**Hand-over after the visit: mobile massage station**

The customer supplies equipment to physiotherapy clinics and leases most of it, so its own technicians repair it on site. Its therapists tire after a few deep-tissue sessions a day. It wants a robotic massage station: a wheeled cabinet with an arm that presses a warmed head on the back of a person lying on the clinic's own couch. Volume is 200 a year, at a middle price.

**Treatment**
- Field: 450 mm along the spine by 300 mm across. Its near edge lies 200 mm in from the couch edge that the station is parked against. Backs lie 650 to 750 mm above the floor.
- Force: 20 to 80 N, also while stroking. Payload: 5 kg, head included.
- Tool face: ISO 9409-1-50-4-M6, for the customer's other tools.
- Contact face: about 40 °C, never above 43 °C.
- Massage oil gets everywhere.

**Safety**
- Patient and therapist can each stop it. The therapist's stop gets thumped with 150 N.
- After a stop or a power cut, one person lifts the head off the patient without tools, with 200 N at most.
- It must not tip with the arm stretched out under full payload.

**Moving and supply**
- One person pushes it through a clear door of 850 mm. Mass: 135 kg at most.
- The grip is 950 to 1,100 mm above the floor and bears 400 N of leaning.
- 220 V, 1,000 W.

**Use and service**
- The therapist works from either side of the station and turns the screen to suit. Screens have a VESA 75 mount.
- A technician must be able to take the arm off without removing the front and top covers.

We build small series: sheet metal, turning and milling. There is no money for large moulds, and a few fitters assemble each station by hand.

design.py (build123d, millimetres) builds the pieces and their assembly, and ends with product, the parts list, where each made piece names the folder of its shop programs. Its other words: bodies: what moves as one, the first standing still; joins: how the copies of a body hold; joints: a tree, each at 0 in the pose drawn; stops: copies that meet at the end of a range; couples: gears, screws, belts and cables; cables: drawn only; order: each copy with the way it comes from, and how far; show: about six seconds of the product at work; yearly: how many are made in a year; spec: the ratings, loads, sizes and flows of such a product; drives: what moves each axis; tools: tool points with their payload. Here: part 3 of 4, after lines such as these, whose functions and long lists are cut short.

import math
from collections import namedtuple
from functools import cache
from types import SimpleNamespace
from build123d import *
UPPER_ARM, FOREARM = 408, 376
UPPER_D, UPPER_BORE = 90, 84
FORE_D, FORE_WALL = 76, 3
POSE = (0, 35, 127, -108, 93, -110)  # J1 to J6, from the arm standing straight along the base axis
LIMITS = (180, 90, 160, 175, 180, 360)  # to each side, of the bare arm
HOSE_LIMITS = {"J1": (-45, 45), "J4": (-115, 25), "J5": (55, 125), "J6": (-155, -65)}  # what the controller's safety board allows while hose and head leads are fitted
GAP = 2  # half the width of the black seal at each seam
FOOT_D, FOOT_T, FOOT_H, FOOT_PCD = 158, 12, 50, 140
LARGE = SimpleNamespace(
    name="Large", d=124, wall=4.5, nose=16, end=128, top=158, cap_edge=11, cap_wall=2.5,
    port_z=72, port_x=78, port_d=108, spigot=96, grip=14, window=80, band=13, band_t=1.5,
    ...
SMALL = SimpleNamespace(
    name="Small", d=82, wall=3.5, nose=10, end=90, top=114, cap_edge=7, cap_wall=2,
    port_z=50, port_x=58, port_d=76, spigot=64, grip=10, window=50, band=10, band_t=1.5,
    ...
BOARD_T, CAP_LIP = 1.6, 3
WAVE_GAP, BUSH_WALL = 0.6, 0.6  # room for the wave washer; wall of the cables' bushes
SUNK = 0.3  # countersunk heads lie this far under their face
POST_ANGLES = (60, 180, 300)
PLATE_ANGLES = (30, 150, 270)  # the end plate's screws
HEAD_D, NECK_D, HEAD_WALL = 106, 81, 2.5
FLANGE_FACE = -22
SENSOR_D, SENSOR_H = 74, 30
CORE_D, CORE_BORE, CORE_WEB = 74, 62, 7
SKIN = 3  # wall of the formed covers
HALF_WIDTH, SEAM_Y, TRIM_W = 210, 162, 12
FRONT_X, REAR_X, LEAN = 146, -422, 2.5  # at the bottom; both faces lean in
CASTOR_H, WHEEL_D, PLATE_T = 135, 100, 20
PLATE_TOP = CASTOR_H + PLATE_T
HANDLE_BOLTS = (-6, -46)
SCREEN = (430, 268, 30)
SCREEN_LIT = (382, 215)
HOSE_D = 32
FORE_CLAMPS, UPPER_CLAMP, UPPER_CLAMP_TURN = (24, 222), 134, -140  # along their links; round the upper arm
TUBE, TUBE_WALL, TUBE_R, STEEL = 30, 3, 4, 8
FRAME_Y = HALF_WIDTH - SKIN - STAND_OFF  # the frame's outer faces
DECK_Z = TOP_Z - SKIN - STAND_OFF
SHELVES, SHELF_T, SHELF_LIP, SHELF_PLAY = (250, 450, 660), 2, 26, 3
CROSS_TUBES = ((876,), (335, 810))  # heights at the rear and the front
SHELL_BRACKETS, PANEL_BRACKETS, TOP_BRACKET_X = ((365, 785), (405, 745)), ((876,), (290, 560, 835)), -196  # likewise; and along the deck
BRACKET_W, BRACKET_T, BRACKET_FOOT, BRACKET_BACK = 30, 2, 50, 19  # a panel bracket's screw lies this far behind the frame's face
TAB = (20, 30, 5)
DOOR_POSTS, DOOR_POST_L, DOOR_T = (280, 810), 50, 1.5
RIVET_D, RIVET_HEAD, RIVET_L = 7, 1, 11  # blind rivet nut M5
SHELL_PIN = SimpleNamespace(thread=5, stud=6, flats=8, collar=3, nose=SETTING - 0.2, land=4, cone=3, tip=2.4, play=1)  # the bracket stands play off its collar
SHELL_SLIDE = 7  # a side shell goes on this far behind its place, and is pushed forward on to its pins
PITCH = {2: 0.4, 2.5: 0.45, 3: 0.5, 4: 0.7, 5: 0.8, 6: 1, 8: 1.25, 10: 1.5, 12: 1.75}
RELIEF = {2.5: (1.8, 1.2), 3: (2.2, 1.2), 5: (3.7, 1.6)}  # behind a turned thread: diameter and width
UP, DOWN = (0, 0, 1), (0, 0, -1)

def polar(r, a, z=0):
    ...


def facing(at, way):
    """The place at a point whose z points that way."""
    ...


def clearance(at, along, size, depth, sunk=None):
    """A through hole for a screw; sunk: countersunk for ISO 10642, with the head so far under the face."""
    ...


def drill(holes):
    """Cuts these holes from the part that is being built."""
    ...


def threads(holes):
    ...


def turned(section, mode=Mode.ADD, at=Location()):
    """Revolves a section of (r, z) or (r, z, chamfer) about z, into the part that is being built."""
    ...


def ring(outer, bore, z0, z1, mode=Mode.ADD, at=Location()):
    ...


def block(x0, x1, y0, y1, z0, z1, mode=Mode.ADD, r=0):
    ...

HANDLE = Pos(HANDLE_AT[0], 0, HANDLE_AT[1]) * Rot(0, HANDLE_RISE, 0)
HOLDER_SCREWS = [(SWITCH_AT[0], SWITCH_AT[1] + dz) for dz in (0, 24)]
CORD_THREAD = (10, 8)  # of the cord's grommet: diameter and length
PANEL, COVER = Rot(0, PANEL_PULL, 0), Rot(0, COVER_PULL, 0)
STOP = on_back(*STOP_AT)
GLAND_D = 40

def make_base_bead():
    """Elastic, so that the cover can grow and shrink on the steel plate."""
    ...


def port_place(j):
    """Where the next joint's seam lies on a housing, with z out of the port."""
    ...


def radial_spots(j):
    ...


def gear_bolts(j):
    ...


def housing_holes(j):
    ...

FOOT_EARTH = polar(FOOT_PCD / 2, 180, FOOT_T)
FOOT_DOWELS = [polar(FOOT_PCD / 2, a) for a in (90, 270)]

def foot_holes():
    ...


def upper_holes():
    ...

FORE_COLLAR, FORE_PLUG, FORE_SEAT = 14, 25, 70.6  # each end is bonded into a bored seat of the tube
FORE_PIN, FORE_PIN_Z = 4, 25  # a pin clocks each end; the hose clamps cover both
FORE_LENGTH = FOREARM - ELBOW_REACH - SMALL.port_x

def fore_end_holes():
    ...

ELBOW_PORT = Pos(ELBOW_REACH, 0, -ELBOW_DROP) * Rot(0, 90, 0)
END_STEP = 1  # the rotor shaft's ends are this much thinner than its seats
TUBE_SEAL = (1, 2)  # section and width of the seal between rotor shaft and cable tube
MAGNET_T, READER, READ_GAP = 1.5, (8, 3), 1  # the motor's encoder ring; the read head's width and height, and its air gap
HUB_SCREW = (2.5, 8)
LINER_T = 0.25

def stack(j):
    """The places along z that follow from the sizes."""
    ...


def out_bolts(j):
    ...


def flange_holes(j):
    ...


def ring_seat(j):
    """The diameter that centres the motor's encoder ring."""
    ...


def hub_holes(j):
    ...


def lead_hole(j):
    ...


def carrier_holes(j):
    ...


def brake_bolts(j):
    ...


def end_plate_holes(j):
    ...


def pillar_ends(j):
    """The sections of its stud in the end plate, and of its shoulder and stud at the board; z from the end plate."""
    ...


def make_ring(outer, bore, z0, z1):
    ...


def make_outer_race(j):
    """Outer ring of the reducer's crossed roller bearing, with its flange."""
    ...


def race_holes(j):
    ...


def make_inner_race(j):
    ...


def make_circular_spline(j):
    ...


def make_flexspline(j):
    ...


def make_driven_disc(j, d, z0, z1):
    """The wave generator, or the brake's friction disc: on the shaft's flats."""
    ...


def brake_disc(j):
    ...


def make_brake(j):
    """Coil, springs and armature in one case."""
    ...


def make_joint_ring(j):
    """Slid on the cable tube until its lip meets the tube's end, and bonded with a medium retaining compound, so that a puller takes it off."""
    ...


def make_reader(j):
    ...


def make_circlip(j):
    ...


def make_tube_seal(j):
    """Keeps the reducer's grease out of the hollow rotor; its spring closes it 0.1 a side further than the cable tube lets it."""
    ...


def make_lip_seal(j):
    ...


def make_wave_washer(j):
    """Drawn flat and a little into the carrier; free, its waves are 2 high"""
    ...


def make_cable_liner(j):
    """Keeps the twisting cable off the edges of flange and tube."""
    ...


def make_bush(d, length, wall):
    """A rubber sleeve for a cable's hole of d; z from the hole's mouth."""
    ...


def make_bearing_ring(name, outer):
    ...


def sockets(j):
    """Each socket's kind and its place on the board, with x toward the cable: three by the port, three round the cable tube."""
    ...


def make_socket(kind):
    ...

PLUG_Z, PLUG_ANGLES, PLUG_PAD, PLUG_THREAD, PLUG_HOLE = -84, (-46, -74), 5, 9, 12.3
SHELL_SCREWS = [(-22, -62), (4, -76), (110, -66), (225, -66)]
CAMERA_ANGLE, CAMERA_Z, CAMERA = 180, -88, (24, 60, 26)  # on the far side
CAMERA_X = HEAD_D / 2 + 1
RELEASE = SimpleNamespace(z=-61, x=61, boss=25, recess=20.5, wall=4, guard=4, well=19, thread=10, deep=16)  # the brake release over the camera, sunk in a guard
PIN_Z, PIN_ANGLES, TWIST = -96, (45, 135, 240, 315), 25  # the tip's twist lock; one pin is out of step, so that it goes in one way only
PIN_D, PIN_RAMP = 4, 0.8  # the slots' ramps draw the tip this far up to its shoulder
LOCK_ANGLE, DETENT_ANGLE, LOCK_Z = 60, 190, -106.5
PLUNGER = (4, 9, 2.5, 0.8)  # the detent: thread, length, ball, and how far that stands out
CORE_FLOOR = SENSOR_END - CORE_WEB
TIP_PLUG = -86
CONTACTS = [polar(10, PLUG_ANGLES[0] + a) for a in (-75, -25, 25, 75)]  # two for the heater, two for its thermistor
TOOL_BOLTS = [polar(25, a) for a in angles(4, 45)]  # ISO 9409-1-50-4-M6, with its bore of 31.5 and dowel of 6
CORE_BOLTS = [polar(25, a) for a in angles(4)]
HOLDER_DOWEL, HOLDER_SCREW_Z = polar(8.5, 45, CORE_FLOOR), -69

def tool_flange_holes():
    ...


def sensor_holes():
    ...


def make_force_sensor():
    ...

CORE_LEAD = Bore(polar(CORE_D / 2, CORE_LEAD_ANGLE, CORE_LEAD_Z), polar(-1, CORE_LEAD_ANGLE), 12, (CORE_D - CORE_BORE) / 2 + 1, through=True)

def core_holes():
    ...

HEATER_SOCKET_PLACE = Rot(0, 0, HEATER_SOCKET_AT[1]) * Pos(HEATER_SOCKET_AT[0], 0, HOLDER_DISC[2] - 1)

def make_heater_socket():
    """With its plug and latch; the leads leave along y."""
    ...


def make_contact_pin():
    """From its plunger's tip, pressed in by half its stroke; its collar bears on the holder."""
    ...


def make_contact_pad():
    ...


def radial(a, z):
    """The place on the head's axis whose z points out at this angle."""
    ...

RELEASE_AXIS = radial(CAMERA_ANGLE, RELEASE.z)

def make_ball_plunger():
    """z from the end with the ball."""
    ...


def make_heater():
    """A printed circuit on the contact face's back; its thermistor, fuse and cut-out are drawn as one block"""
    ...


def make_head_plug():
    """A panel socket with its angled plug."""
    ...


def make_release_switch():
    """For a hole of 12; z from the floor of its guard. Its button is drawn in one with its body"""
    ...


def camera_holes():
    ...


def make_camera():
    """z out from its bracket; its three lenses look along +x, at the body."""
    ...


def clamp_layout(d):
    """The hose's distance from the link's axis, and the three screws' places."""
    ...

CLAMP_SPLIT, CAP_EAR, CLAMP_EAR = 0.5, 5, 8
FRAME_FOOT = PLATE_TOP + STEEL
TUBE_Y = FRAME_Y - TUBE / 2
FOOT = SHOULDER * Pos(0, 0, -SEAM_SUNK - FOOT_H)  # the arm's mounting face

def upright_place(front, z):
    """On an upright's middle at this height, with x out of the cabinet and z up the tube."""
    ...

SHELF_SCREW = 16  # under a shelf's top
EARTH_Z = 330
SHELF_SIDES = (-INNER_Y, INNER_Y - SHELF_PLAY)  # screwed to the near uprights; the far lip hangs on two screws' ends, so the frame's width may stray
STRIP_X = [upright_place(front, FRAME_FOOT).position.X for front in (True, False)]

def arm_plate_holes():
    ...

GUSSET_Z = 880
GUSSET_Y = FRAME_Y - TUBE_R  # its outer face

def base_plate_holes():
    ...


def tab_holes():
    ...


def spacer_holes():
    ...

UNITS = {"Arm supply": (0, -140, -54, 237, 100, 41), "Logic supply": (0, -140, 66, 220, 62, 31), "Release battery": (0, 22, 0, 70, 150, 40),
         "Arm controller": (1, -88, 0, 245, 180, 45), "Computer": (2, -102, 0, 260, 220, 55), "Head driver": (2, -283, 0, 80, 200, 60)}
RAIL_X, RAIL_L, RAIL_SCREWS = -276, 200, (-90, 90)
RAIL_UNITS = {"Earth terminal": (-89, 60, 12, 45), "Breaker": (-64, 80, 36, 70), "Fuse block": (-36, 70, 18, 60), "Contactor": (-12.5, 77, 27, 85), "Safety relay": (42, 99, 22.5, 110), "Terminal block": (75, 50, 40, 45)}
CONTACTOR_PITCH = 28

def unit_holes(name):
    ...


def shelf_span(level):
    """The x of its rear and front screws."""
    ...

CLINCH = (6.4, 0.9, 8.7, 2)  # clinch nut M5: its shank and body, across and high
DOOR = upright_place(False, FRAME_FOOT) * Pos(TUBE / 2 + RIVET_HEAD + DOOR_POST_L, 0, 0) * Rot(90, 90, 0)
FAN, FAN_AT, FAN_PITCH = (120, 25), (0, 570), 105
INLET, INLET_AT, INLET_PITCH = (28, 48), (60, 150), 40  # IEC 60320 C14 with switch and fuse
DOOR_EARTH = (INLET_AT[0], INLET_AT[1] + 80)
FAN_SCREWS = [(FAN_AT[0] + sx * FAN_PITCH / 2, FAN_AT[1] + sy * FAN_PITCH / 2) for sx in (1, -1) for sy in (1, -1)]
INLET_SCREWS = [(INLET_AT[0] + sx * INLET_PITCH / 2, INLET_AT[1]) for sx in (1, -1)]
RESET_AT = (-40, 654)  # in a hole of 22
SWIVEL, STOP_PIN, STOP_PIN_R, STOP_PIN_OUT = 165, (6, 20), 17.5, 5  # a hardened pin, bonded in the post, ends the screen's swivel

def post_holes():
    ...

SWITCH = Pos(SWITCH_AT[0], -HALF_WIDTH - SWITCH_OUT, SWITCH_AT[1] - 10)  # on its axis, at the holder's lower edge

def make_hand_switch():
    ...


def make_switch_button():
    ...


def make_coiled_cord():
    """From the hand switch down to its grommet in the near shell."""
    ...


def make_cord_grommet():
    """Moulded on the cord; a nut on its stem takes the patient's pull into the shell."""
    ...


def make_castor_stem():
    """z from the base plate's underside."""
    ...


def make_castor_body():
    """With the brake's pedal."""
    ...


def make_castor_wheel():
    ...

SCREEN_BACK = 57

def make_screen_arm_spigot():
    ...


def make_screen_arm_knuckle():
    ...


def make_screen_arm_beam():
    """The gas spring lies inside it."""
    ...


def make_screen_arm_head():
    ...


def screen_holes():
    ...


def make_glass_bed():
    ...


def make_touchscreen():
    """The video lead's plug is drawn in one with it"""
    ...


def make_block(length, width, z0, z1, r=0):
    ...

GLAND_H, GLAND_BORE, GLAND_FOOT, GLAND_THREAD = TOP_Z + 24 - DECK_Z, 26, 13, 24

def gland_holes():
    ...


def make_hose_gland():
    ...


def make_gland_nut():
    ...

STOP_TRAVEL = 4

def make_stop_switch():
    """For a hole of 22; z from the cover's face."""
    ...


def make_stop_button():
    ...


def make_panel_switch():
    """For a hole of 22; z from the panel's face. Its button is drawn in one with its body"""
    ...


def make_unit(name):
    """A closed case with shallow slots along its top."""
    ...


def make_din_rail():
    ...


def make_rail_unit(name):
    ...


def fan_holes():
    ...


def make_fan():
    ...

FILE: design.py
def make_mains_inlet():
    with BuildPart() as inlet:
        block(-INLET[0] / 2, INLET[0] / 2, -INLET[1] / 2, INLET[1] / 2, -26, DOOR_T, r=1)
        block(-25, 25, -28, 28, DOOR_T, DOOR_T + 3, r=6)
        block(-12, 12, -21, -4, -12, 6, Mode.SUBTRACT, 2)
        block(-9, 9, 8, 21, 0, DOOR_T + 6, r=1)
        drill([clearance((x - INLET_AT[0], 0, DOOR_T + 3), DOWN, 3, 3) for x, _ in INLET_SCREWS])
    return inlet.part


# ---------------------------------------------------------------- fasteners
CAP_HEAD = {2: 3.8, 2.5: 4.5, 3: 5.5, 4: 7, 5: 8.5, 6: 10, 8: 13}
BUTTON_HEAD = {2.5: 4.7, 3: 5.7, 4: 7.6, 5: 9.5}


def make_screw(standard, d, length):
    r, tip = d / 2, (d / 2, -length, 0.1 * d)
    head, top = {"ISO4762": lambda: ([(r, 0), (CAP_HEAD[d] / 2, 0), (CAP_HEAD[d] / 2, d, 0.1 * d)], d),
                 "ISO7380": lambda: ([(r, 0), (BUTTON_HEAD[d] / 2, 0), (BUTTON_HEAD[d] / 2, 0.1 * d), (0.8 * d, 0.3 * d), (0.45 * d, 0.55 * d)], 0.55 * d),
                 "ISO10642": lambda: ([(r, -0.62 * d), (1.12 * d, 0)], 0), "ISO4026": lambda: ([(r, 0)], 0),
                 "TAPPING": lambda: ([(r, 0), (2.8, 0), (2.8, 1.2), (1.8, 2.4)], 2.4)}[standard]()
    with BuildPart() as screw:
        turned([(0, -length), tip, *head, (0, top)])
        with BuildSketch(Plane.XY.offset(top)):
            RegularPolygon((0.45 if standard == "ISO4762" else 0.33) * d, 6)
        extrude(amount=-0.4 * d, mode=Mode.SUBTRACT)
    return screw.part


def make_dowel(d, length):
    with BuildPart() as dowel:
        turned([(0, 0), (d / 2, 0, 0.1 * d), (d / 2, length, 0.1 * d), (0, length)])
    return dowel.part


def make_nut(d, flats, height):
    with BuildPart() as nut:
        with BuildSketch():
            RegularPolygon(flats / 2, 6, major_radius=False)
            Circle(d / 2, mode=Mode.SUBTRACT)
        extrude(amount=height)
    return nut.part


def make_rivet_nut():
    """z from the tube's face; the bulge that setting makes behind the wall is left out"""
    r = RIVET_D / 2
    with BuildPart() as nut:
        turned([(2.8, RIVET_HEAD), (5, RIVET_HEAD), (5, 0), (r, 0), (r, -RIVET_L, 0.4), (2.5, -RIVET_L), (2.5, -4), (2.8, -4)])
    return nut.part


def make_clinch_nut():
    shank, sunk, body, high = CLINCH
    with BuildPart() as nut:
        turned([(2.5, -sunk), (shank / 2, -sunk), (shank / 2, 0), (body / 2, 0), (body / 2, high), (2.5, high)])
    return nut.part


LUG_T, LUG_L, LOCK_T = 0.8, 18, 0.6


def make_earth_lug():
    """Its crimp barrel lies along x."""
    with BuildPart() as lug:
        ring(10, 0, 0, LUG_T)
        block(0, LUG_L - 6, -2, 2, 0, LUG_T)
        block(LUG_L - 8, LUG_L, -2, 2, 0, 4)
        ring(5.3, 0, 0, LUG_T, Mode.SUBTRACT)
    return lug.part


POST_THREAD, POST_FLATS = 8, {2.5: 5, 3: 5.5, 5: 8}


def make_post(d, length, stud):
    """A hexagon spacer, male below and female above."""
    with BuildPart() as post:
        with BuildSketch():
            RegularPolygon(POST_FLATS[d] / 2, 6, major_radius=False)
        extrude(amount=length)
        turned([(0, -stud), (d / 2, -stud, 0.1 * d), (d / 2, 0), (0, 0)])
        ring(d, 0, length - POST_THREAD, length, Mode.SUBTRACT)
    return post.part


# ================================================================ where everything stands, and in what order it gets there
FLIP = Rot(0, 180, 0)
# For each joint, the frame of its output flange (OUT) and of its housing (CASE); both have z into the housing.
OUT1 = FOOT * Pos(0, 0, FOOT_H)
CASE1 = OUT1 * Rot(0, 0, 90 + POSE[0])
OUT2 = CASE1 * port_place(LARGE)
CASE2 = OUT2 * Rot(0, 0, 180 + POSE[1])
UPPER = CASE2 * port_place(LARGE)
CASE3 = CASE2 * Pos(UPPER_ARM, 0, 0) * Rot(0, 0, 180)
OUT3 = CASE3 * Rot(0, 0, 180 + POSE[2])
FORE = OUT3 * ELBOW_PORT
CASE4 = FORE * Pos(0, 0, FORE_LENGTH) * FLIP * port_place(SMALL).inverse()
OUT4 = CASE4 * Rot(0, 0, 180 - POSE[3])
CASE5 = OUT4 * port_place(SMALL).inverse()
OUT5 = CASE5 * Rot(0, 0, -POSE[4])
CASE6 = OUT5 * port_place(SMALL).inverse()
OUT6 = CASE6 * Rot(0, 0, -POSE[5])
Axle = namedtuple("Axle", "name size case out case_body out_body on moves way")
AXES = [Axle("J1 base", LARGE, CASE1, OUT1, "shoulder", "cart", "cart", "shoulder", 1), Axle("J2 shoulder", LARGE, CASE2, OUT2, "upper arm", "shoulder", "shoulder", "upper arm", 1),
        Axle("J3 elbow", LARGE, CASE3, OUT3, "upper arm", "forearm", "upper arm", "forearm", 1), Axle("J4 wrist 1", SMALL, CASE4, OUT4, "forearm", "wrist 1", "forearm", "wrist 1", -1),
        Axle("J5 wrist 2", SMALL, CASE5, OUT5, "wrist 1", "wrist 2", "wrist 1", "wrist 2", -1), Axle("J6 tool", SMALL, CASE6, OUT6, "wrist 2", "head", "wrist 2", "head", -1)]

WHITE, BLUE, BLACK = "#f4f5f7 paint", "#8cc0e8 plastic", "#15171a paint"
ALUMINIUM, MILD, CAST, FREE_CUTTING = "aluminium 6061-T6", "mild steel S235", "aluminium A356", "free-cutting steel 11SMnPb30"
PIECES, SHAPES, PLACES = {}, {}, {}
BODIES, JOINS, JOINTS, COUPLES, DRIVES, STOPS, ORDER = {"cart": []}, [], [], [], [], [], []


def made(name, material, finish, holes=(), **more):
    folder = name.lower().replace(" ", "_")
    PIECES[name], SHAPES[name] = {"folder": folder, "material": material, "finish": finish, **more}, globals()["make_" + folder]
    if threads(holes):
        PIECES[name]["threads"] = threads(holes)


def bought(name, sold_as, shape, finish=None, material=None, grams=None, holes=(), **more):
    PIECES[name] = {k: v for k, v in {"bought": sold_as, "finish": finish, "material": material, "grams": grams, "threads": threads(holes), **more}.items() if v}
    SHAPES[name] = shape


def male(d, z0, z1, pitch=None):
    return {"male": True, "d": d, "pitch": pitch or PITCH[d], "from": [0, 0, z0], "to": [0, 0, z1]}


def female(d, z0, z1, pitch=None):
    return {**male(d, z0, z1, pitch), "male": False}


def put(name, at=Location(), body="cart"):
    """Places one more copy of a piece, and gives the copy's name."""
    PLACES.setdefault(name, []).append(at)
    BODIES.setdefault(body, []).append(copy := f"{name}-{len(PLACES[name])}")
    return copy


def point(place, *p):
    return [round(v, 3) for v in (place * Pos(*p)).position]


def way(place, v):
    return [round(c, 6) for c in (Location((0, 0, 0), place.orientation) * Pos(v)).position]


def step(steps, copies, place=Location(), toward=None, travel=40, **more):
    """The next step of assembly: these copies come from that side of place."""
    steps.append({"put": [copies] if isinstance(copies, str) else list(copies), **({"from": way(place, toward), "travel": travel} if toward else {}), **more})
    return copies


def group(name):
    """What is built aside first."""
    ORDER.append({"group": name, "steps": []})
    return ORDER[-1]["steps"]


def join(kind, first, *others):
    JOINS.extend([first, other, kind] for other in others)


# The screws of the joints' caps go in dry, so that nothing attacks the plastic.
def screws(steps, standard, d, length, place, seats, body="cart", travel=0):
    """seats: where each head bears, and the way that it looks."""
    size = f"{d}x{length}" if standard == "TAPPING" else f"M{d}x{length}"
    name = {"ISO4762": "Cap screw", "ISO7380": "Button screw", "ISO10642": "Countersunk screw", "ISO4026": "Set screw", "TAPPING": "Tapping screw"}[standard] + " " + size
    bought(name, f"{standard} {size}", lambda: make_screw(standard, d, length))
    copies = [put(name, place * facing(at, out), body) for at, out in seats]
    for out in dict.fromkeys(tuple(out) for _, out in seats):
        step(steps, [c for c, (_, o) in zip(copies, seats) if tuple(o) == out], place, out, travel or length + 4)
    return copies


def dowel(steps, d, length, at, into, body="cart", travel=0):
    """Pressed in against z of its place; its m6 is drawn at the nominal size"""
    bought(name := f"Dowel {d}x{length}", f"ISO2338 {d}x{length}", lambda: make_dowel(d, length))
    join("press", step(steps, put(name, at, body), at, UP, travel or length + 2), into)


def bush(steps, d, length, at, into, body="cart", wall=BUSH_WALL):
    """at: on the hole's mouth, with z out of it."""
    bought(name := f"Cable bush {d:g}x{length:g}", f"slit rubber cable bush for a hole of {d:g}, {length:g} long", lambda: make_bush(d, length, wall), "black rubber", "rubber")
    join("press", step(steps, put(name, at, body), at, UP, length + 2), into)


def mouth_of(hole):
    return facing(hole.at, -Vector(hole.along))


def post(d, length, stud):
    bought(name := f"Spacer post M{d}x{length}", f"hexagon spacer M{d} x {length}, male-female, stud {stud} long", lambda: make_post(d, length, stud), "zinc steel", "steel", threads=[male(d, 0, -stud), female(d, length, length - POST_THREAD)])
    return name


def hinge(name, on, moves, place, axis=UP, kind="hinge", **more):
    JOINTS.append({"name": name, "type": kind, "on": on, "moves": moves, "at": point(place, 0, 0, 0), "axis": way(place, axis), **more})


# ---------------------------------------------------------------- the pieces of the cart
made("Base plate", MILD, BLACK, base_plate_holes())
made("Foot strip", MILD, "dark grey paint")
made("Front upright", MILD, "dark grey paint")
made("Rear upright", MILD, "dark grey paint")
made("Cross tube", MILD, "dark grey paint")
made("Arm plate", MILD, "dark grey paint", arm_plate_holes())
made("Gusset", MILD, "dark grey paint")
made("Frame tab", MILD, "dark grey paint", tab_holes())
for title in ("Floor sheet", "Lower shelf", "Middle shelf", "Upper shelf", "Shell bracket", "Panel bracket"):
    made(title, "galvanised steel DX51D", "zinc steel")
made("Shell pin", FREE_CUTTING, "zinc steel", threads=[male(SHELL_PIN.thread, -RELIEF[SHELL_PIN.thread][1], -SHELL_PIN.stud)])
made("Rear panel", "steel DC01", WHITE)
for title in ("Base cover", "Near shell", "Far shell", "Top cover"):
    made(title, "ABS V0", WHITE)
made("Front panel", "ABS V0", BLACK)
made("Base trim", "acrylic", "#5fa5dc plastic")
made("Side trim", "acrylic", BLUE)
made("Arch trim", "PA12", "#8cc0e8 paint")
made("Trim ring", "acrylic", "#cfe3f7 plastic")
made("Collar half", "ABS", "#15171a plastic")
made("Handle", CAST, "#8795a3 paint")
made("Handle cover", "ABS", "white plastic")
made("Handle spacer", MILD, "dark grey paint", spacer_holes())
made("Screen post", ALUMINIUM, "aluminium", post_holes())
made("Switch holder", "PA12", WHITE)
CASTOR = "twin-wheel swivel castor 100 mm with total brake, stem M12, 100 kg"
bought("Castor stem", CASTOR, make_castor_stem, "zinc steel", "steel", 100, threads=[male(12, 0, PLATE_T - 2)])
bought("Castor body", CASTOR, make_castor_body, "light grey plastic", "PA6", 230)
bought("Castor wheel", CASTOR, make_castor_wheel, "grey plastic", "PA6", 300)
SCREEN_ARM = "gas-spring monitor arm with torque hinges, friction ball and fixed lower stop, 2 to 6 kg, VESA 75"
bought("Screen arm spigot", SCREEN_ARM, make_screen_arm_spigot, BLACK, "steel", 130)
bought("Screen arm knuckle", SCREEN_ARM, make_screen_arm_knuckle, BLACK, "aluminium", 120)
bought("Screen arm beam", SCREEN_ARM, make_screen_arm_beam, BLACK, "aluminium", 700)
bought("Screen arm head", SCREEN_ARM, make_screen_arm_head, BLACK, "steel", 300)
TOUCHSCREEN = "touch monitor 17.3 inch, HDMI and USB, 20 V 18 W"
bought("Touchscreen", TOUCHSCREEN, make_touchscreen, "black plastic", "ABS", 2400, screen_holes())
bought("Touchscreen glass", TOUCHSCREEN, lambda: make_block(*SCREEN_LIT, SCREEN_BACK + SCREEN[2] - 3, SCREEN_BACK + SCREEN[2]), "#dde8f6 paint", "glass", 600)
bought("Touchscreen bed", TOUCHSCREEN, make_glass_bed, "black rubber", "rubber")
GLAND = "flanged conduit gland for 32 mm corrugated hose"
bought("Hose gland", GLAND, make_hose_gland, "black plastic", "PA6", 75, threads=threads(gland_holes()) + [male(GLAND_D, GLAND_H, GLAND_H - GLAND_THREAD, 1.5)])
bought("Gland nut", GLAND, make_gland_nut, "black plastic", "PA6", 25, threads=[female(GLAND_D, GLAND_H - GLAND_THREAD, GLAND_H, 1.5)])
STOP_UNIT = "emergency stop switch 22 mm, twist release, 2 NC contacts, 24 V 3 A"
bought("Stop switch", STOP_UNIT, make_stop_switch, "light grey plastic", "PA6", 25, threads=[male(22, 0, -14, 1)])
bought("Stop button", STOP_UNIT, make_stop_button, "#c0181e plastic", "PA6", 8)
bought("Stop switch nut", "lock nut M22x1", lambda: make_nut(22, 26, 4), "black plastic", "PA6", 2, threads=[female(22, 0, 4, 1)])

bought("Reset button", "push button 22 mm, 1 NO contact, 24 V 3 A", make_panel_switch, "blue plastic", "PA6", 25, threads=[male(22, 0, -14, 1)])
PENDANT = "patient stop switch, 2 positively opening NC contacts, 24 V 1 A, with coiled cord and threaded strain relief"
bought("Hand switch", PENDANT, make_hand_switch, "white plastic", "ABS", 35)
bought("Hand switch button", PENDANT, make_switch_button, "#8c1020 plastic", "ABS", 2)
bought("Coiled cord", PENDANT, make_coiled_cord, "white plastic", "TPU", 40)
bought("Cord grommet", PENDANT, make_cord_grommet, "white plastic", "PA6", 1, threads=[male(CORD_THREAD[0], 0, -CORD_THREAD[1], 1)])
bought("Cord grommet nut", f"lock nut M{CORD_THREAD[0]}x1", lambda: make_nut(CORD_THREAD[0], 13, 4), "white plastic", "PA6", threads=[female(CORD_THREAD[0], 0, 4, 1)])
for title, sold_as, grams in (("Arm supply", "power supply 230 V to 48 V 750 W, 15.7 A", 1400), ("Logic supply", "power supply 230 V to 24 V 350 W, 14.6 A", 680),
                              ("Release battery", "NiMH back-up battery module 24 V 0.8 Ah with charger, a fused battery output and a buffered output of 2 A with timer", 600),
                              ("Arm controller", "robot controller 48 V 30 A peak with safety board, precharge, current limit, brake chopper, terminated CAN and Ethernet", 2100), ("Computer", "fanless x86 computer 24 V 60 W", 2600),
                              ("Head driver", "heater and camera interface 24 V 60 W with temperature controller", 700)):
    bought(title, sold_as, lambda name=title: make_unit(name), "grey paint", "aluminium", grams, unit_holes(title))
for title, sold_as, grams in (("Breaker", "circuit breaker 2 pole C10 230 V", 240), ("Earth terminal", "protective earth terminal block, 4 ways, bonded to its rail", 30),
                              ("Fuse block", "fuse terminal block 58 V DC with a fuse of 15 A", 50), ("Contactor", "contactor 48 V DC 32 A with mirror contact, coil 24 V", 260),
                              ("Safety relay", "safety relay 2 channel 24 V with monitored reset, 2 instant NO contacts, and 2 NO and 1 NC delayed by 0.5 s", 190), ("Terminal block", "fused terminal block 24 V 20 A", 120)):
    bought(title, sold_as, lambda name=title: make_rail_unit(name), "yellow plastic" if title == "Safety relay" else "light grey plastic", "PA6", grams)
bought("Base bead", "elastic polyurethane adhesive sealant, from a cartridge", make_base_bead, "white rubber", "rubber")
bought("DIN rail", "DIN rail 35 x 7.5 x 200", make_din_rail, "zinc steel", "steel", 70)
bought("Fan", "fan 120 x 25, 24 V 3 W", make_fan, "black plastic", "PBT", 150, fan_holes())
bought("Mains inlet", "IEC C14 inlet 250 V 10 A with switch and two fuses T 6.3 A", make_mains_inlet, "black plastic", "PA6", 60)
SPEAKER = (120, 36, 18)
bought("Speaker", "boxed speaker 8 ohm 3 W", lambda: make_block(*SPEAKER[:2], 0, SPEAKER[2], 6), "black plastic", "ABS", 60)
bought("Earth lug", "crimp ring terminal M5, 1.5 mm2", make_earth_lug, "zinc steel", "copper")
bought("Lock washer", "serrated lock washer DIN 6798 A 5.3", lambda: make_ring(10, 5.3, 0, LOCK_T), "zinc steel", "steel")
bought("Nut M3", "ISO4032 M3", lambda: make_nut(3, 5.5, 2.4))
bought("Nut M5", "ISO4032 M5", lambda: make_nut(5, 8, 4.7))
bought("Clinch nut", "CLINCH M5", make_clinch_nut)
bought("Stop pin", f"hardened dowel pin ISO 8734, {STOP_PIN[0]} x {STOP_PIN[1]}", lambda: make_dowel(*STOP_PIN), "steel", "steel 100Cr6")
bought("Rivet nut", "blind rivet nut M5, flat head, knurled, grip 3", make_rivet_nut, "zinc steel", "steel", threads=[female(5, -4, -RIVET_L)])

# ---------------------------------------------------------------- the pieces of the arm
made("Arm foot", ALUMINIUM, "aluminium", foot_holes())
made("Upper arm", ALUMINIUM, WHITE, upper_holes())
made("Elbow", CAST, WHITE)
made("Forearm end", ALUMINIUM, WHITE, fore_end_holes())
made("Forearm tube", ALUMINIUM, WHITE)
made("Tool flange", ALUMINIUM, "aluminium", tool_flange_holes())
made("Head core", ALUMINIUM, "black anodised aluminium", core_holes())
made("Contact face", "stainless steel 304", "stainless steel")
for title in ("Head shell", "Tip", "Forearm clamp", "Forearm clamp cap", "Upper arm clamp", "Upper arm clamp cap", "Hose cuff"):
    made(title, "PA12", WHITE)
bought("Force sensor", "six-axis force sensor 74 x 30, 400 N, 9 to 24 V, CAN with terminator", make_force_sensor, "aluminium", "aluminium", 300, sensor_holes())
bought("Depth camera", "depth camera USB 5 V 2 W", make_camera, "aluminium", "aluminium", 60, camera_holes())
bought("Head plug", "circular connector M12, 8 pole, 4 A, with plug", make_head_plug, "chrome", "brass", 25, threads=[male(12, 0, -PLUG_THREAD, 1)])
bought("Head plug nut", "lock nut M12x1", lambda: make_nut(12, 14, 3), "chrome", "brass", threads=[female(12, 0, 3, 1)])
bought("Release switch", "momentary push button 12 mm, spring return, linked NO and NC contacts, 24 V 2 A", make_release_switch, "yellow plastic", "brass", 10, threads=[male(12, 0, -RELEASE.thread, 1)])
made("Contact holder", "PA12", "white plastic")
bought("Heater socket", "keyed wire-to-wire socket with latched plug, 2 x 2 poles, 3 A", make_heater_socket, "white plastic", "PA6")
bought("Contact pin", "spring-loaded contact pin 2.5 x 12 with collar, 3 A, stroke 2", make_contact_pin, "brass", "brass")
bought("Contact pad", "target contact 6 x 1 with solder tail, 3 A", make_contact_pad, "brass", "brass")
bought("Heater", "printed circuit heater 60 x 0.25, 24 V 15 W, with thermistor, thermal fuse and electronic cut-out with its own sensor, opening at 41.5 C +-0.5", make_heater, "green", "FR4", 2)
bought("Ball plunger", "spring ball plunger M4 x 9, 14 N", make_ball_plunger, "stainless steel", "stainless steel", threads=[male(PLUNGER[0], 0, PLUNGER[1])])
for title, sold_as in (("6805", "BEARING 6805"), ("6803", "BEARING 6803"), ("6703", "sealed thin-section ball bearing 6703, 17 x 23 x 4"), ("6700", "sealed thin-section ball bearing 6700, 10 x 15 x 4")):
    bought(f"Bearing {title} inner ring", sold_as, lambda name=title: make_bearing_ring(name, False), "steel", "steel")
    bought(f"Bearing {title} outer ring", sold_as, lambda name=title: make_bearing_ring(name, True), "steel", "steel")
for title, poles in (("Power", "2 poles, 15 A, 30 A peak"), ("Wrist", "2 poles, 10 A"), ("Arm signal", "2 x 3 poles, 3 A"), ("Signal", "2 x 2 poles, 3 A"), ("Tool", "4 poles in a row, 1 A"),
                     ("Large motor", "3 poles of 20 A and 4 of 2 A"), ("Small motor", "3 poles of 7 A and 4 of 2 A")):
    bought(title + " socket", "keyed socket with latched plug, " + poles, lambda kind=title: make_socket(kind), "white plastic", "PA6")


def cap_post(j):
    return f"Spacer post M{j.post}x{j.top_post}"


def list_joint_pieces(j, reducer, motor, brake, grams):
    n, z = j.name, stack(j)
    made(n + " housing", CAST, WHITE, housing_holes(j))
    made(n + " cap", "ABS", BLUE)
    made(n + " band", "rubber NBR", "white rubber")
    made(n + " face seal", "rubber NBR", "black rubber")
    made(n + " flange", "aluminium 7075-T6", "aluminium", flange_holes(j))
    made(n + " cable tube", "stainless steel 304", "stainless steel")
    made(n + " motor carrier", ALUMINIUM, "aluminium", carrier_holes(j))
    made(n + " end plate", ALUMINIUM, "aluminium", end_plate_holes(j))
    made(n + " rotor shaft", "steel C45", "steel")
    made(n + " encoder hub", ALUMINIUM, "aluminium", hub_holes(j))
    made(n + " board pillar", FREE_CUTTING, "zinc steel", threads=[male(j.post, end[2][1], end[0][1]) for end in pillar_ends(j)])
    made(n + " drive board", "FR4", "green")
    bought(cap_post(j), f"hexagon spacer M{j.post} x {j.top_post}, {POST_FLATS[j.post]} across flats, female, threaded through", lambda: make_nut(j.post, POST_FLATS[j.post], j.top_post), "zinc steel", "steel", threads=[female(j.post, 0, j.top_post)])
    parts = [("output bearing outer ring", reducer, lambda: make_outer_race(j), "steel", ()), ("output bearing inner ring", reducer, lambda: make_inner_race(j), "steel", race_holes(j)),
             ("circular spline", reducer, lambda: make_circular_spline(j), "steel", ()), ("flexspline", reducer, lambda: make_flexspline(j), "steel", ()),
             ("wave generator", reducer, lambda: make_driven_disc(j, j.mesh - 1.8, z.generator, j.gear_end), "steel", ()),
             ("stator", motor, lambda: make_ring(*j.stator), "copper", ()), ("rotor", motor, lambda: make_ring(j.stator[1] - 1, *j.rotor), "steel", ()),
             ("brake", brake, lambda: make_brake(j), "steel", ()), ("brake disc", brake, lambda: make_driven_disc(j, *brake_disc(j)), "steel", ())]
    for (title, sold_as, shape, material, holes), weight in zip(parts, grams):
        bought(f"{n} {title}", sold_as, shape, material, material, weight, holes)
    bought(n + " motor encoder ring", f"magnetic encoder ring {j.rings[0]} mm", lambda: make_ring(j.rings[0], ring_seat(j), z.ring_top - MAGNET_T, z.ring_top), "blackened steel", "steel")
    bought(n + " joint encoder ring", f"magnetic encoder ring {j.rings[1]} mm on a steel hub", lambda: make_joint_ring(j), "blackened steel", "steel")
    bought(n + " encoder reader", f"dual absolute encoder read head for rings of {j.rings[0]} and {j.rings[1]} mm, 3.3 V, SPI, surface mount", lambda: make_reader(j), "black plastic", "PBT")
    bought(n + " circlip", f"circlip DIN 471 {j.shaft - END_STEP} x {j.clip[1]}", lambda: make_circlip(j), "blackened steel", "spring steel", flexible=True)
    bought(n + " tube seal", f"spring-energised PTFE rotary seal {j.tube[0]} x {j.tube[0] + 2 * TUBE_SEAL[0]} x {TUBE_SEAL[1]}", lambda: make_tube_seal(j), "black plastic", "PTFE", flexible=True)
    bought(n + " lip seal", f"rotary shaft seal {j.shaft} x {j.lip_seal[0]} x {j.lip_seal[1]}", lambda: make_lip_seal(j), "black rubber", "rubber NBR")
    bought(n + " wave washer", f"wave spring washer for bearing {j.bearing}, free height 2", lambda: make_wave_washer(j), "blackened steel", "spring steel", flexible=True)
    bought(n + " cable liner", f"flared nylon tube {j.tube[1]} x {LINER_T}", lambda: make_cable_liner(j), "white plastic", "PA6")


list_joint_pieces(LARGE, "strain wave reducer size 25, high torque, 120:1, 140 N m mean load, 217 N m peak, with crossed roller output bearing",
                  "frameless motor 69 x 31 with thermistor, 48 V 455 W, 3000 rpm, 1.45 N m at 10 A", "spring-applied brake 24 V 6 W, 2 N m", (560, 330, 390, 60, 160, 335, 102, 240, 20))
list_joint_pieces(SMALL, "strain wave reducer size 14, high torque, 100:1, 14 N m mean load, 36 N m peak, with crossed roller output bearing",
                  "frameless motor 46 x 17 with thermistor, 48 V 80 W, 3000 rpm, 0.25 N m at 1.8 A", "spring-applied brake 24 V 4 W, 0.4 N m", (200, 85, 150, 15, 40, 90, 25, 90, 6))


# ---------------------------------------------------------------- one joint module
def build_joint(axle):
    """Builds the module aside, and gives its housing and its steps."""
    j, case, out, z, tag = axle.size, axle.case, axle.out, stack(axle.size), axle.name[:2]
    fixed = lambda name, at=Location(): put(f"{j.name} {name}", case * at, axle.case_body)
    output = lambda name: put(f"{j.name} {name}", out, axle.out_body)
    fast = lambda name: put(f"{j.name} {name}", case, tag + " rotor")
    bearing = lambda name, height, *bodies: [put(f"Bearing {name} {which} ring", case * Pos(0, 0, height), body) for which, body in zip(("inner", "outer"), bodies)]

    steps = group(tag + " rotor")
    shaft = step(steps, fast("rotor shaft"))
    rotor = step(steps, fast("rotor"), case, UP, 60)
    join("glue", rotor, shaft)
    for height, side in ((j.front, DOWN), (z.rear, UP)):
        rings = bearing(j.bearing, height, tag + " rotor", axle.case_body)
        join("press", step(steps, rings, case, side)[0], shaft)
    join("press", step(steps, fast("tube seal"), case, DOWN, 10), shaft)

    steps = group(tag + " hub")
    hub = step(steps, fast("encoder hub"))
    join("press", step(steps, bearing(j.tube_bearing, z.journal, axle.out_body, tag + " rotor"), case, UP, 15)[1], hub)
    join("glue", step(steps, fast("motor encoder ring"), case, UP, 10), hub)

    steps = group(tag + " motor")
    carrier = step(steps, fixed("motor carrier"))
    join("press", step(steps, fixed("lip seal"), case, UP, 60), carrier)
    step(steps, fixed("wave washer"), case, UP, 60)
    stator = step(steps, fixed("stator"), case, UP)
    join("glue", stator, carrier)
    bush(steps, lead_hole(j).d, lead_hole(j).depth - 1, case * mouth_of(lead_hole(j)), carrier, axle.case_body)
    step(steps, f"@{tag} rotor", case, UP, 80)
    join("glue", step(steps, fixed("end plate"), case, UP), rings[1])
    screws(steps, "ISO4762", j.post, j.plate_screw_l, case, [(polar(j.post_pcd / 2, a, z.brake), UP) for a in PLATE_ANGLES], axle.case_body)
    step(steps, [fixed("board pillar", Pos(polar(j.post_pcd / 2, a, z.brake))) for a in POST_ANGLES], case, UP, 20)
    generator = step(steps, fast("wave generator"), case, DOWN, 20)
    step(steps, fast("circlip"), in_place="opened")
    step(steps, [fixed("brake"), fast("brake disc")], case, UP, 45)
    screws(steps, "ISO4762", j.brake_screw, j.brake_screw_l, case, [((x, y, z.brake + j.brake[1]), UP) for x, y, _ in brake_bolts(j)], axle.case_body)
    step(steps, f"@{tag} hub", case, UP, 25)
    screws(steps, "ISO4026", *HUB_SCREW, case, [((0, side * (j.flats / 2 + HUB_SCREW[1]), hub_holes(j)[0].at[2]), (0, side, 0)) for side in (1, -1)], tag + " rotor")

    steps = group(tag + " output")
    flange = step(steps, output("flange"))
    tube = step(steps, output("cable tube"), case, UP, 15)
    join("press", tube, flange)
    join("glue", tube, step(steps, output("cable liner"), case, DOWN, j.end + 30))

    steps = group(tag + " board")
    on_board = Pos(0, 0, j.board_z)
    board = step(steps, fixed("drive board", on_board))
    join("solder", board, step(steps, fixed("encoder reader", on_board), case, DOWN, 10))
    join("solder", board, *step(steps, [put(kind + " socket", case * on_board * Pos(0, 0, BOARD_T) * at, axle.case_body) for kind, at in sockets(j).values()], case, UP, 10))

    steps = group(tag)
    housing = step(steps, fixed("housing"))
    flexspline = output("flexspline")
    step(steps, [fixed("output bearing outer ring"), output("output bearing inner ring"), fixed("circular spline"), flexspline], case, UP, j.end + 10)
    # Anaerobic flange sealant shuts the grease in where motor carrier and output flange lie on the reducer.
    step(steps, f"@{tag} motor", case, UP, j.end)
    screws(steps, "ISO4762", j.bolt, j.bolt_l, case, [(polar(j.gear_pcd / 2, a, j.gear_end + j.carrier_t), UP) for a in gear_bolts(j)], axle.case_body)
    step(steps, f"@{tag} output", case, DOWN, j.end + 20)
    screws(steps, "ISO4762", j.out_bolt, j.out_bolt_l, out, [((x, y, -j.web), DOWN) for x, y, _ in out_bolts(j)], axle.out_body)
    step(steps, output("face seal"), case, DOWN, 25)
    join("glue", step(steps, output("joint encoder ring"), case, UP, 20), tube)
    step(steps, f"@{tag} board", case, UP, 20)
    step(steps, [put(cap_post(j), case * Pos(polar(j.post_pcd / 2, a, j.board_z + BOARD_T)), axle.case_body) for a in POST_ANGLES], case, UP, 12)

    k = AXES.index(axle)
    own = (-LIMITS[k], LIMITS[k])
    hinge(axle.name, axle.on, axle.moves, case, (0, 0, axle.way), range=[end - POSE[k] for end in own], working_range=[end - POSE[k] for end in HOSE_LIMITS.get(tag, own)])
    hinge(tag + " rotor", axle.case_body, tag + " rotor", case * Pos(0, 0, j.front), (0, 0, axle.way))
    COUPLES.append({"follows": tag + " rotor", "drive": axle.name, "ratio": j.ratio if axle.case_body == axle.moves else -j.ratio, "between": [generator, flexspline], "unit": True})
    DRIVES.append({"joint": axle.name, "by": [stator, rotor], "rated": j.rated, "peak": j.peak, "speed": j.speed, "brake": True})
    return SimpleNamespace(housing=housing, steps=steps)


def close_joint(steps, axle):
    """The cap goes on once the leads are threaded through the joined arm and plugged in."""
    j = axle.size
    step(steps, put(j.name + " cap", axle.case, axle.case_body), axle.case, UP)
    screws(steps, "ISO7380", j.post, 8, axle.case, [(polar(j.post_pcd / 2, a, j.top - 3), UP) for a in POST_ANGLES], axle.case_body)


def port_dowel(steps, j, place, into, body):
    dowel(steps, j.dowel, 6, place * Pos(0, j.dowel_r, -GAP - j.grip - 3.5), into, body)


def close_port(steps, j, place, body, under=None):
    """The radial screws of a port, and its band unless a cover hides them."""
    r = (under or j.port_d / 2 - j.band_t) - SUNK
    screws(steps, "ISO10642", j.radial, j.radial_l if r - j.spigot / 2 < 5 else 12, place, [(polar(r, a, z), polar(1, a)) for a, z in radial_spots(j)], body)
    if not under:
        step(steps, put(j.name + " band", place * Pos(0, 0, -GAP - j.band), body), in_place="opened")


def on_flank(front, side, z, out=0):
    """On an upright's outer flank, so far out from its middle; x points out of the cabinet's end, z out of its side."""
    at = upright_place(front, z)
    x, _, height = (at * Pos(out, 0, 0)).position
    return Plane((x, side * FRAME_Y, height), way(at, (1, 0, 0)), (0, side, 0)).location


def shell_tabs(side):
    """The tabs' rear faces, with x toward the side shell and z forward; and whether each is on the front upright."""
    return [(Plane((upright_place(front, z).position.X - TAB[2] / 2, side * (FRAME_Y + TAB[0] / 2), z), (0, side, 0), (1, 0, 0)).location, front) for front in (True, False) for z in SHELL_BRACKETS[front]]


def shell_seats(side, front):
    """On the tabs of one upright, with z to the rear."""
    return [at * Rot(180, 0, 0) for at, ahead in shell_tabs(side) if ahead == front]


def panel_nuts(front, side):
    return [on_flank(front, side, z, TUBE / 2 - BRACKET_BACK) for z in PANEL_BRACKETS[front]]


def top_tab(side):
    """On a gusset's outer face, with x up."""
    return Plane((TOP_BRACKET_X, side * GUSSET_Y, DECK_Z - BRACKET_BACK), UP, (0, side, 0)).location


def bracket(steps, name, seat, cover, inward=True):
    """seat: where its leg lies on the frame, with x toward the cover and z toward the screw's head. Its foot turns inward, over the frame, or away."""
    at = seat * Pos(0, 0, BRACKET_T) * Rot(180, 0, 0) if inward else seat
    join("glue", step(steps, put(name, at), at, (-1, 0, 0), 20), cover)
    return seat


def out_of(front, z):
    """On an upright's outer face, with z out of the cabinet."""
    return upright_place(front, z) * facing((TUBE / 2, 0, 0), (1, 0, 0))


def build_frame():
    """Welded and coated; then its rivet nuts are set."""
    steps, rivets = group("frame"), []
    plate = step(steps, put("Arm plate"))
    gussets = [step(steps, put("Gusset", Pos(0, y, 0) * Rot(90, 0, 0)), toward=DOWN) for y in (STEEL - GUSSET_Y, GUSSET_Y)]
    join("weld", plate, *gussets)
    for side, gusset in zip((-1, 1), gussets):
        spacers = [put("Handle spacer", HANDLE * facing((s, side * GUSSET_Y, 0), (0, side, 0))) for s in HANDLE_BOLTS]
        join("weld", gusset, *step(steps, [*spacers, put("Frame tab", top_tab(side))], toward=(0, side, 0), travel=14))
    for front, x in zip((True, False), STRIP_X):
        posts = [step(steps, put("Front upright" if front else "Rear upright", Pos(0, side * TUBE_Y, 0) * upright_place(front, FRAME_FOOT)), toward=(0, side, 0)) for side in (-1, 1)]
        ties = [step(steps, put("Cross tube", upright_place(front, z) * Rot(90, 0, 0)), upright_place(front, z), (1, 0, 0)) for z in CROSS_TUBES[front]]
        strip = step(steps, put("Foot strip", Pos(x, 0, PLATE_TOP)), toward=DOWN)
        for side, upright, gusset in zip((-1, 1), posts, gussets):
            join("weld", upright, plate, gusset, strip, *ties)
            join("weld", upright, *step(steps, [put("Frame tab", at) for at, ahead in shell_tabs(side) if ahead == front], toward=(0, side, 0)))
            rivets += [(upright, on_flank(front, side, z - SHELF_SCREW)) for z in SHELVES if side > 0] + [(upright, at) for at in panel_nuts(front, side)]
            rivets += [(upright, Pos(0, side * TUBE_Y, 0) * out_of(front, z)) for z in DOOR_POSTS if not front]
    for upright, at in rivets:
        join("crimp", step(steps, put("Rivet nut", at), at, UP, RIVET_L + 2), upright)


def build_shelf(level, name):
    steps, top = group(name), Pos(0, 0, SHELVES[level])
    shelf = step(steps, put(name, top))
    join("press", shelf, *step(steps, [put("Clinch nut", top * facing((x, SHELF_SIDES[0] + SHELF_T, -SHELF_SCREW), (0, 1, 0))) for x in shelf_span(level)], toward=(0, 1, 0), travel=10))
    for unit, (on, x, y, *_) in UNITS.items():
        if on == level:
            step(steps, put(unit, top * Pos(x, y, 0)), toward=UP)
            screws(steps, "ISO7380", 4, 8, top * Pos(x, y, -SHELF_T), [(h.at, DOWN) for h in unit_holes(unit)])
    if level == 1:
        rail = step(steps, put("DIN rail", top * Pos(RAIL_X, 0, 0)), toward=UP)
        screws(steps, "ISO7380", 5, 10, top, [((RAIL_X, y, 1), UP) for y in RAIL_SCREWS])
        step(steps, [put("Nut M5", top * Pos(RAIL_X, y, -SHELF_T) * FLIP) for y in RAIL_SCREWS], toward=DOWN, travel=12)
        for unit, (y, *_) in RAIL_UNITS.items():
            for aside in (0, CONTACTOR_PITCH) if unit == "Contactor" else (0,):
                join("snap", step(steps, put(unit, top * Pos(RAIL_X, y + aside, 0)), toward=UP, travel=10), rail)


DOOR_STUD = DOOR * Pos(DOOR_EARTH) * FLIP * Rot(0, 0, -90)


def earth_lug(steps, at):
    """On a lock washer that bites through the paint; gives the place on top of it."""
    step(steps, put("Lock washer", at), at, UP, 12)
    step(steps, put("Earth lug", at * Pos(0, 0, LOCK_T)), at, UP, 12)
    return at * Pos(0, 0, LOCK_T + LUG_T)


SPEAKER_PLACE = Pos(-222, SKIN - HALF_WIDTH, 268) * Rot(-90, 0, 0)


def build_covers():
    """Each cover with its brackets and fittings; gives the brackets' seats and the covers."""
    seats, covers, on_nut = {}, {}, Pos(0, 0, RIVET_HEAD)
    for name, side in (("Near shell", -1), ("Far shell", 1)):
        steps = group(name)
        covers[name] = shell = step(steps, put(name))
        for at in shell_seats(side, True):
            bracket(steps, "Shell bracket", at * Pos(0, 0, SHELL_PIN.collar + SHELL_PIN.play), shell, False)
        seats[name] = [bracket(steps, "Shell bracket", at, shell) for at in shell_seats(side, False)]
        if side < 0:
            join("glue", step(steps, put("Speaker", SPEAKER_PLACE), toward=(0, 1, 0)), shell)
            covers["holder"] = step(steps, put("Switch holder", SWITCH), toward=(0, -1, 0))
            screws(steps, "TAPPING", 2.9, 9.5, Location(), [((x, SKIN - HALF_WIDTH, z), (0, 1, 0)) for x, z in HOLDER_SCREWS])
    steps = group("Front panel")
    covers["Front panel"] = panel = step(steps, put("Front panel", PANEL))
    seats["Front panel"] = [bracket(steps, "Panel bracket", at * on_nut, panel) for side in (-1, 1) for at in panel_nuts(True, side)]
    steps = group("Top cover")
    covers["Top cover"] = cover = step(steps, put("Top cover", COVER))
    seats["Top cover"] = [bracket(steps, "Panel bracket", at, cover) for side in (-1, 1) for at in (panel_nuts(False, side)[0] * on_nut, top_tab(side) * Pos(0, 0, TAB[2]))]
    switch, button = step(steps, [put("Stop switch", STOP), put("Stop button", STOP, "stop button")], STOP, UP)
    step(steps, put("Stop switch nut", STOP * Pos(0, 0, -SKIN - 4.62)), STOP, DOWN)
    hinge("stop button", "cart", "stop button", STOP, DOWN, "slide", range=[0, STOP_TRAVEL], holds_by=[button, switch])
    steps = group("Rear panel")
    step(steps, put("Rear panel", DOOR))
    step(steps, put("Fan", DOOR * Pos(FAN_AT)), DOOR, DOWN)
    screws(steps, "ISO7380", 4, 12, DOOR, [((x, y, DOOR_T), UP) for x, y in FAN_SCREWS])
    step(steps, put("Mains inlet", DOOR * Pos(INLET_AT)), DOOR, UP)
    screws(steps, "ISO7380", 3, 8, DOOR, [((x, y, DOOR_T + 3), UP) for x, y in INLET_SCREWS])
    step(steps, [put("Nut M3", DOOR * Pos(x, y, 0) * FLIP) for x, y in INLET_SCREWS], DOOR, DOWN, 8)
    screws(steps, "ISO7380", 5, 10, DOOR, [((*DOOR_EARTH, DOOR_T), UP)])
    step(steps, put("Nut M5", earth_lug(steps, DOOR_STUD)), DOOR, DOWN, 12)
    step(steps, put("Reset button", DOOR * Pos(*RESET_AT, DOOR_T)), DOOR, UP)
    step(steps, put("Stop switch nut", DOOR * Pos(*RESET_AT, 0) * FLIP), DOOR, DOWN)
    return seats, covers


def build_head():
    """Shell and contact holder are each wired on the bench, and a plug joins them."""
    steps, pad, well = group("head shell"), OUT6 * radial(CAMERA_ANGLE, CAMERA_Z), OUT6 * RELEASE_AXIS
    step(steps, put("Head shell", OUT6, "head"))
    step(steps, put("Depth camera", pad * Pos(0, 0, CAMERA_X), "head"), pad, UP)
    screws(steps, "ISO7380", 3, 10, pad, [((0, h.at[1], CAMERA_X - 6), DOWN) for h in camera_holes()], "head")
    for a in PLUG_ANGLES:
        step(steps, put("Head plug", OUT6 * radial(a, PLUG_Z) * Pos(0, 0, CAMERA_X), "head"), OUT6, polar(1, a), 12)
        step(steps, put("Head plug nut", OUT6 * radial(a, PLUG_Z) * Pos(0, 0, CAMERA_X - PLUG_PAD - 3), "head"), OUT6, polar(-1, a), 30)
    step(steps, put("Release switch", well * Pos(0, 0, RELEASE.x), "head"), well, UP, 25)
    step(steps, put("Head plug nut", well * Pos(0, 0, RELEASE.x - RELEASE.wall - 3), "head"), well, DOWN, 30)
    steps = group("head core")
    core = step(steps, put("Head core", OUT6, "head"))
    for a in PIN_ANGLES:
        dowel(steps, PIN_D, 10, OUT6 * radial(a, PIN_Z) * Pos(0, 0, CORE_D / 2 - 10), core, "head")
    dowel(steps, 3, 6, OUT6 * Pos(HOLDER_DOWEL) * Pos(0, 0, 3.5) * FLIP, core, "head", 60)
    bush(steps, CORE_LEAD.d, CORE_LEAD.depth - 1, OUT6 * mouth_of(CORE_LEAD), core, "head")
    # The heater's plug is put through the bush first. The shell then comes on with its wide end, so that its neck never passes the lead.
    step(steps, "@head shell", OUT6, UP, 56)
    screws(steps, "ISO7380", 3, 20, OUT6, [(polar(HEAD_D / 2 - 3, a, z), polar(1, a)) for a, z in SHELL_SCREWS], "head")
    steps = group("contact holder")
    holder = step(steps, put("Contact holder", OUT6, "head"))
    join("glue", holder, *step(steps, [put("Contact pin", OUT6 * Pos(x, y, TIP_PLUG), "head") for x, y, _ in CONTACTS], OUT6, DOWN, 15))
    join("glue", holder, step(steps, put("Heater socket", OUT6 * HEATER_SOCKET_PLACE, "head"), OUT6, UP, 30))
    steps = group("contact face")
    face = step(steps, put("Contact face", OUT6, "head"))
    join("glue", step(steps, put("Heater", OUT6, "head"), OUT6, UP), face)
    steps = group("tip")
    tip = step(steps, put("Tip", OUT6, "head"))
    step(steps, "@contact face", OUT6, DOWN, 15)  # the heater's leads then stand out of the pads' holes, and are soldered there
    join("glue", tip, face, *step(steps, [put("Contact pad", OUT6 * Pos(x, y, TIP_PLUG), "head") for x, y, _ in CONTACTS], OUT6, UP, 10))


def hose_clamp(steps, name, d, place, body, link, side, cuff=False):
    """place: on the link's axis, with x toward the hose; the clamp comes from that side of x."""
    gripped = [link]
    halves = [step(steps, put(name, place * Rot(180, 0, 0), body), path=[way(place, (0, -d / 2 - 1, 0)), way(place, (2 * d * side, 0, 0))])]
    if cuff:
        gripped.append(step(steps, put("Hose cuff", CUFF, body), path=[way(place, (0, HOSE_D, 0)), way(place, (2 * d, 0, 0))]))
    halves.append(step(steps, put(name + " cap", place, body), place, (0, 1, 0), 60))
    screws(steps, "TAPPING", 2.9, 13, place, [((x, CAP_EAR, 0), (0, 1, 0)) for x in clamp_layout(d)[1]], body)
    for piece in gripped:
        join("clamp", piece, *halves)


UPPER_CLAMP_AT = UPPER * Pos(0, 0, UPPER_CLAMP) * Rot(0, 0, UPPER_CLAMP_TURN)
FORE_CLAMP_AT = [FORE * Pos(0, 0, z) * Rot(0, 0, -90) for z in FORE_CLAMPS]
CUFF = FORE_CLAMP_AT[1] * Pos(clamp_layout(FORE_D)[0], 0, 0)
EARTH = Pos(0, TUBE_Y, 0) * upright_place(False, EARTH_Z) * facing((0, TUBE / 2, 0), (0, 1, 0))
ARM_STUD = FOOT * Pos(FOOT_EARTH) * Rot(0, 0, -90)

def build_arm():
    """On a fixture, from the foot out."""
    modules = [build_joint(axle) for axle in AXES]
    build_head()
    ends = (FORE, CASE4 * port_place(SMALL))
    ports = {2: (LARGE, CASE3 * port_place(LARGE), "upper arm"), 3: (SMALL, ends[1], "forearm"), 4: (SMALL, OUT4, "wrist 1"), 5: (SMALL, OUT5, "wrist 2")}
    for k, (j, at, body) in {0: (LARGE, OUT2, "shoulder"), 1: (LARGE, UPPER, "upper arm"), **ports}.items():
        port_dowel(modules[k].steps, j, at, modules[k].housing, body)

    steps = group("forearm")
    fore = step(steps, put("Forearm tube", FORE * Pos(0, 0, FORE_COLLAR), "forearm"))
    join("glue", fore, *(step(steps, put("Forearm end", at, "forearm"), at, DOWN) for at in ends))
    for at in ends:
        dowel(steps, FORE_PIN, 6, at * facing((0, FORE_D / 2 - 6 - SUNK, FORE_PIN_Z), (0, 1, 0)), fore, "forearm")
        step(steps, put("Small face seal", at, "forearm"), at, DOWN, 20)
    steps = group("elbow")
    elbow = step(steps, put("Elbow", OUT3, "forearm"))
    port_dowel(steps, LARGE, OUT3, elbow, "forearm")
    port_dowel(steps, SMALL, FORE, elbow, "forearm")
    step(steps, "@forearm", FORE, UP, 30)
    close_port(steps, SMALL, FORE, "forearm")
    steps = group("tool flange")
    flange = step(steps, put("Tool flange", OUT6, "head"))
    port_dowel(steps, SMALL, OUT6, flange, "head")
    dowel(steps, 6, 10, OUT6 * Pos(25, 0, FLANGE_FACE + 5) * FLIP, flange, "head")

    steps = group("arm")
    foot = step(steps, put("Arm foot", FOOT))
    for x, y, _ in FOOT_DOWELS:
        dowel(steps, 6, 16, FOOT * Pos(x, y, 10) * FLIP, foot)
    port_dowel(steps, LARGE, OUT1, foot, "cart")
    screws(steps, "ISO7380", 5, 10, earth_lug(steps, ARM_STUD), [((0, 0, 0), UP)])
    step(steps, "@J1", OUT1, UP, 30)
    close_port(steps, LARGE, OUT1, "cart", LARGE.port_d / 2)
    step(steps, "@J2", OUT2, UP, 30)
    close_port(steps, LARGE, OUT2, "shoulder")
    upper = step(steps, put("Upper arm", UPPER, "upper arm"), UPPER, UP, 30)
    close_port(steps, LARGE, UPPER, "upper arm")
    for k, (j, at, body) in ports.items():
        step(steps, f"@J{k + 1}", at, DOWN, 30)
        close_port(steps, j, at, body)
        if j is LARGE:
            step(steps, "@elbow", OUT3, DOWN, 30)
            close_port(steps, LARGE, OUT3, "forearm")

    step(steps, "@tool flange", OUT6, DOWN, 25)
    close_port(steps, SMALL, OUT6, "head", SENSOR_D / 2)
    step(steps, put("Force sensor", OUT6, "head"), OUT6, DOWN, 20)
    screws(steps, "ISO4762", 6, 16, OUT6, [((x, y, FLANGE_FACE - 8), DOWN) for x, y, _ in TOOL_BOLTS], "head", 45)
    for axle in AXES:
        close_joint(steps, axle)
    step(steps, "@head core", OUT6, DOWN, 60)
    screws(steps, "ISO4762", 6, 14, OUT6, [((x, y, CORE_FLOOR), DOWN) for x, y, _ in CORE_BOLTS], "head", 70)
    step(steps, "@contact holder", OUT6, DOWN, 55)  # plugged in while it is still outside the core
    screws(steps, "ISO4762", 3, 20, OUT6, [((0, 0, HOLDER_SCREW_Z), DOWN)], "head", 65)
    step(steps, "@tip", OUT6, DOWN, 35, turn={"at": point(OUT6, 0, 0, 0), "axis": way(OUT6, UP), "angle": -TWIST})
    step(steps, put("Ball plunger", OUT6 * radial(DETENT_ANGLE, LOCK_Z) * Pos(0, 0, CORE_BORE / 2), "head"), OUT6, polar(1, DETENT_ANGLE), 30)
    screws(steps, "ISO4762", 3, 10, OUT6, [(polar(CORE_D / 2, LOCK_ANGLE, LOCK_Z), polar(1, LOCK_ANGLE))], "head", 30)
    hose_clamp(steps, "Upper arm clamp", UPPER_D, UPPER_CLAMP_AT, "upper arm", upper, 1)
    for at in FORE_CLAMP_AT:
        hose_clamp(steps, "Forearm clamp", FORE_D, at, "forearm", fore, -1, at is FORE_CLAMP_AT[1])


def fit_cover(name, seats, toward, travel):
    step(ORDER, "@" + name, toward=toward, travel=travel)
    for at in seats[name]:
        screws(ORDER, "ISO7380", 5, 8 if at.position.Z > GUSSET_Z else 16, at, [((0, 0, BRACKET_T), UP)], travel=70)


def fit_shell(name, seats, side):
    """Its front brackets slide on to two pins; its two screws lie just inside the rear opening."""
    step(ORDER, [put("Shell pin", at) for at in shell_seats(side, True)], toward=(-1, 0, 0), travel=10)
    step(ORDER, "@" + name, path=[[-SHELL_SLIDE, 0, 0], [0, 90 * side, 0]])
    for at in seats[name]:
        screws(ORDER, "ISO7380", 5, 8, at, [((0, 0, BRACKET_T), UP)], travel=round(at.position.X - REAR_X))
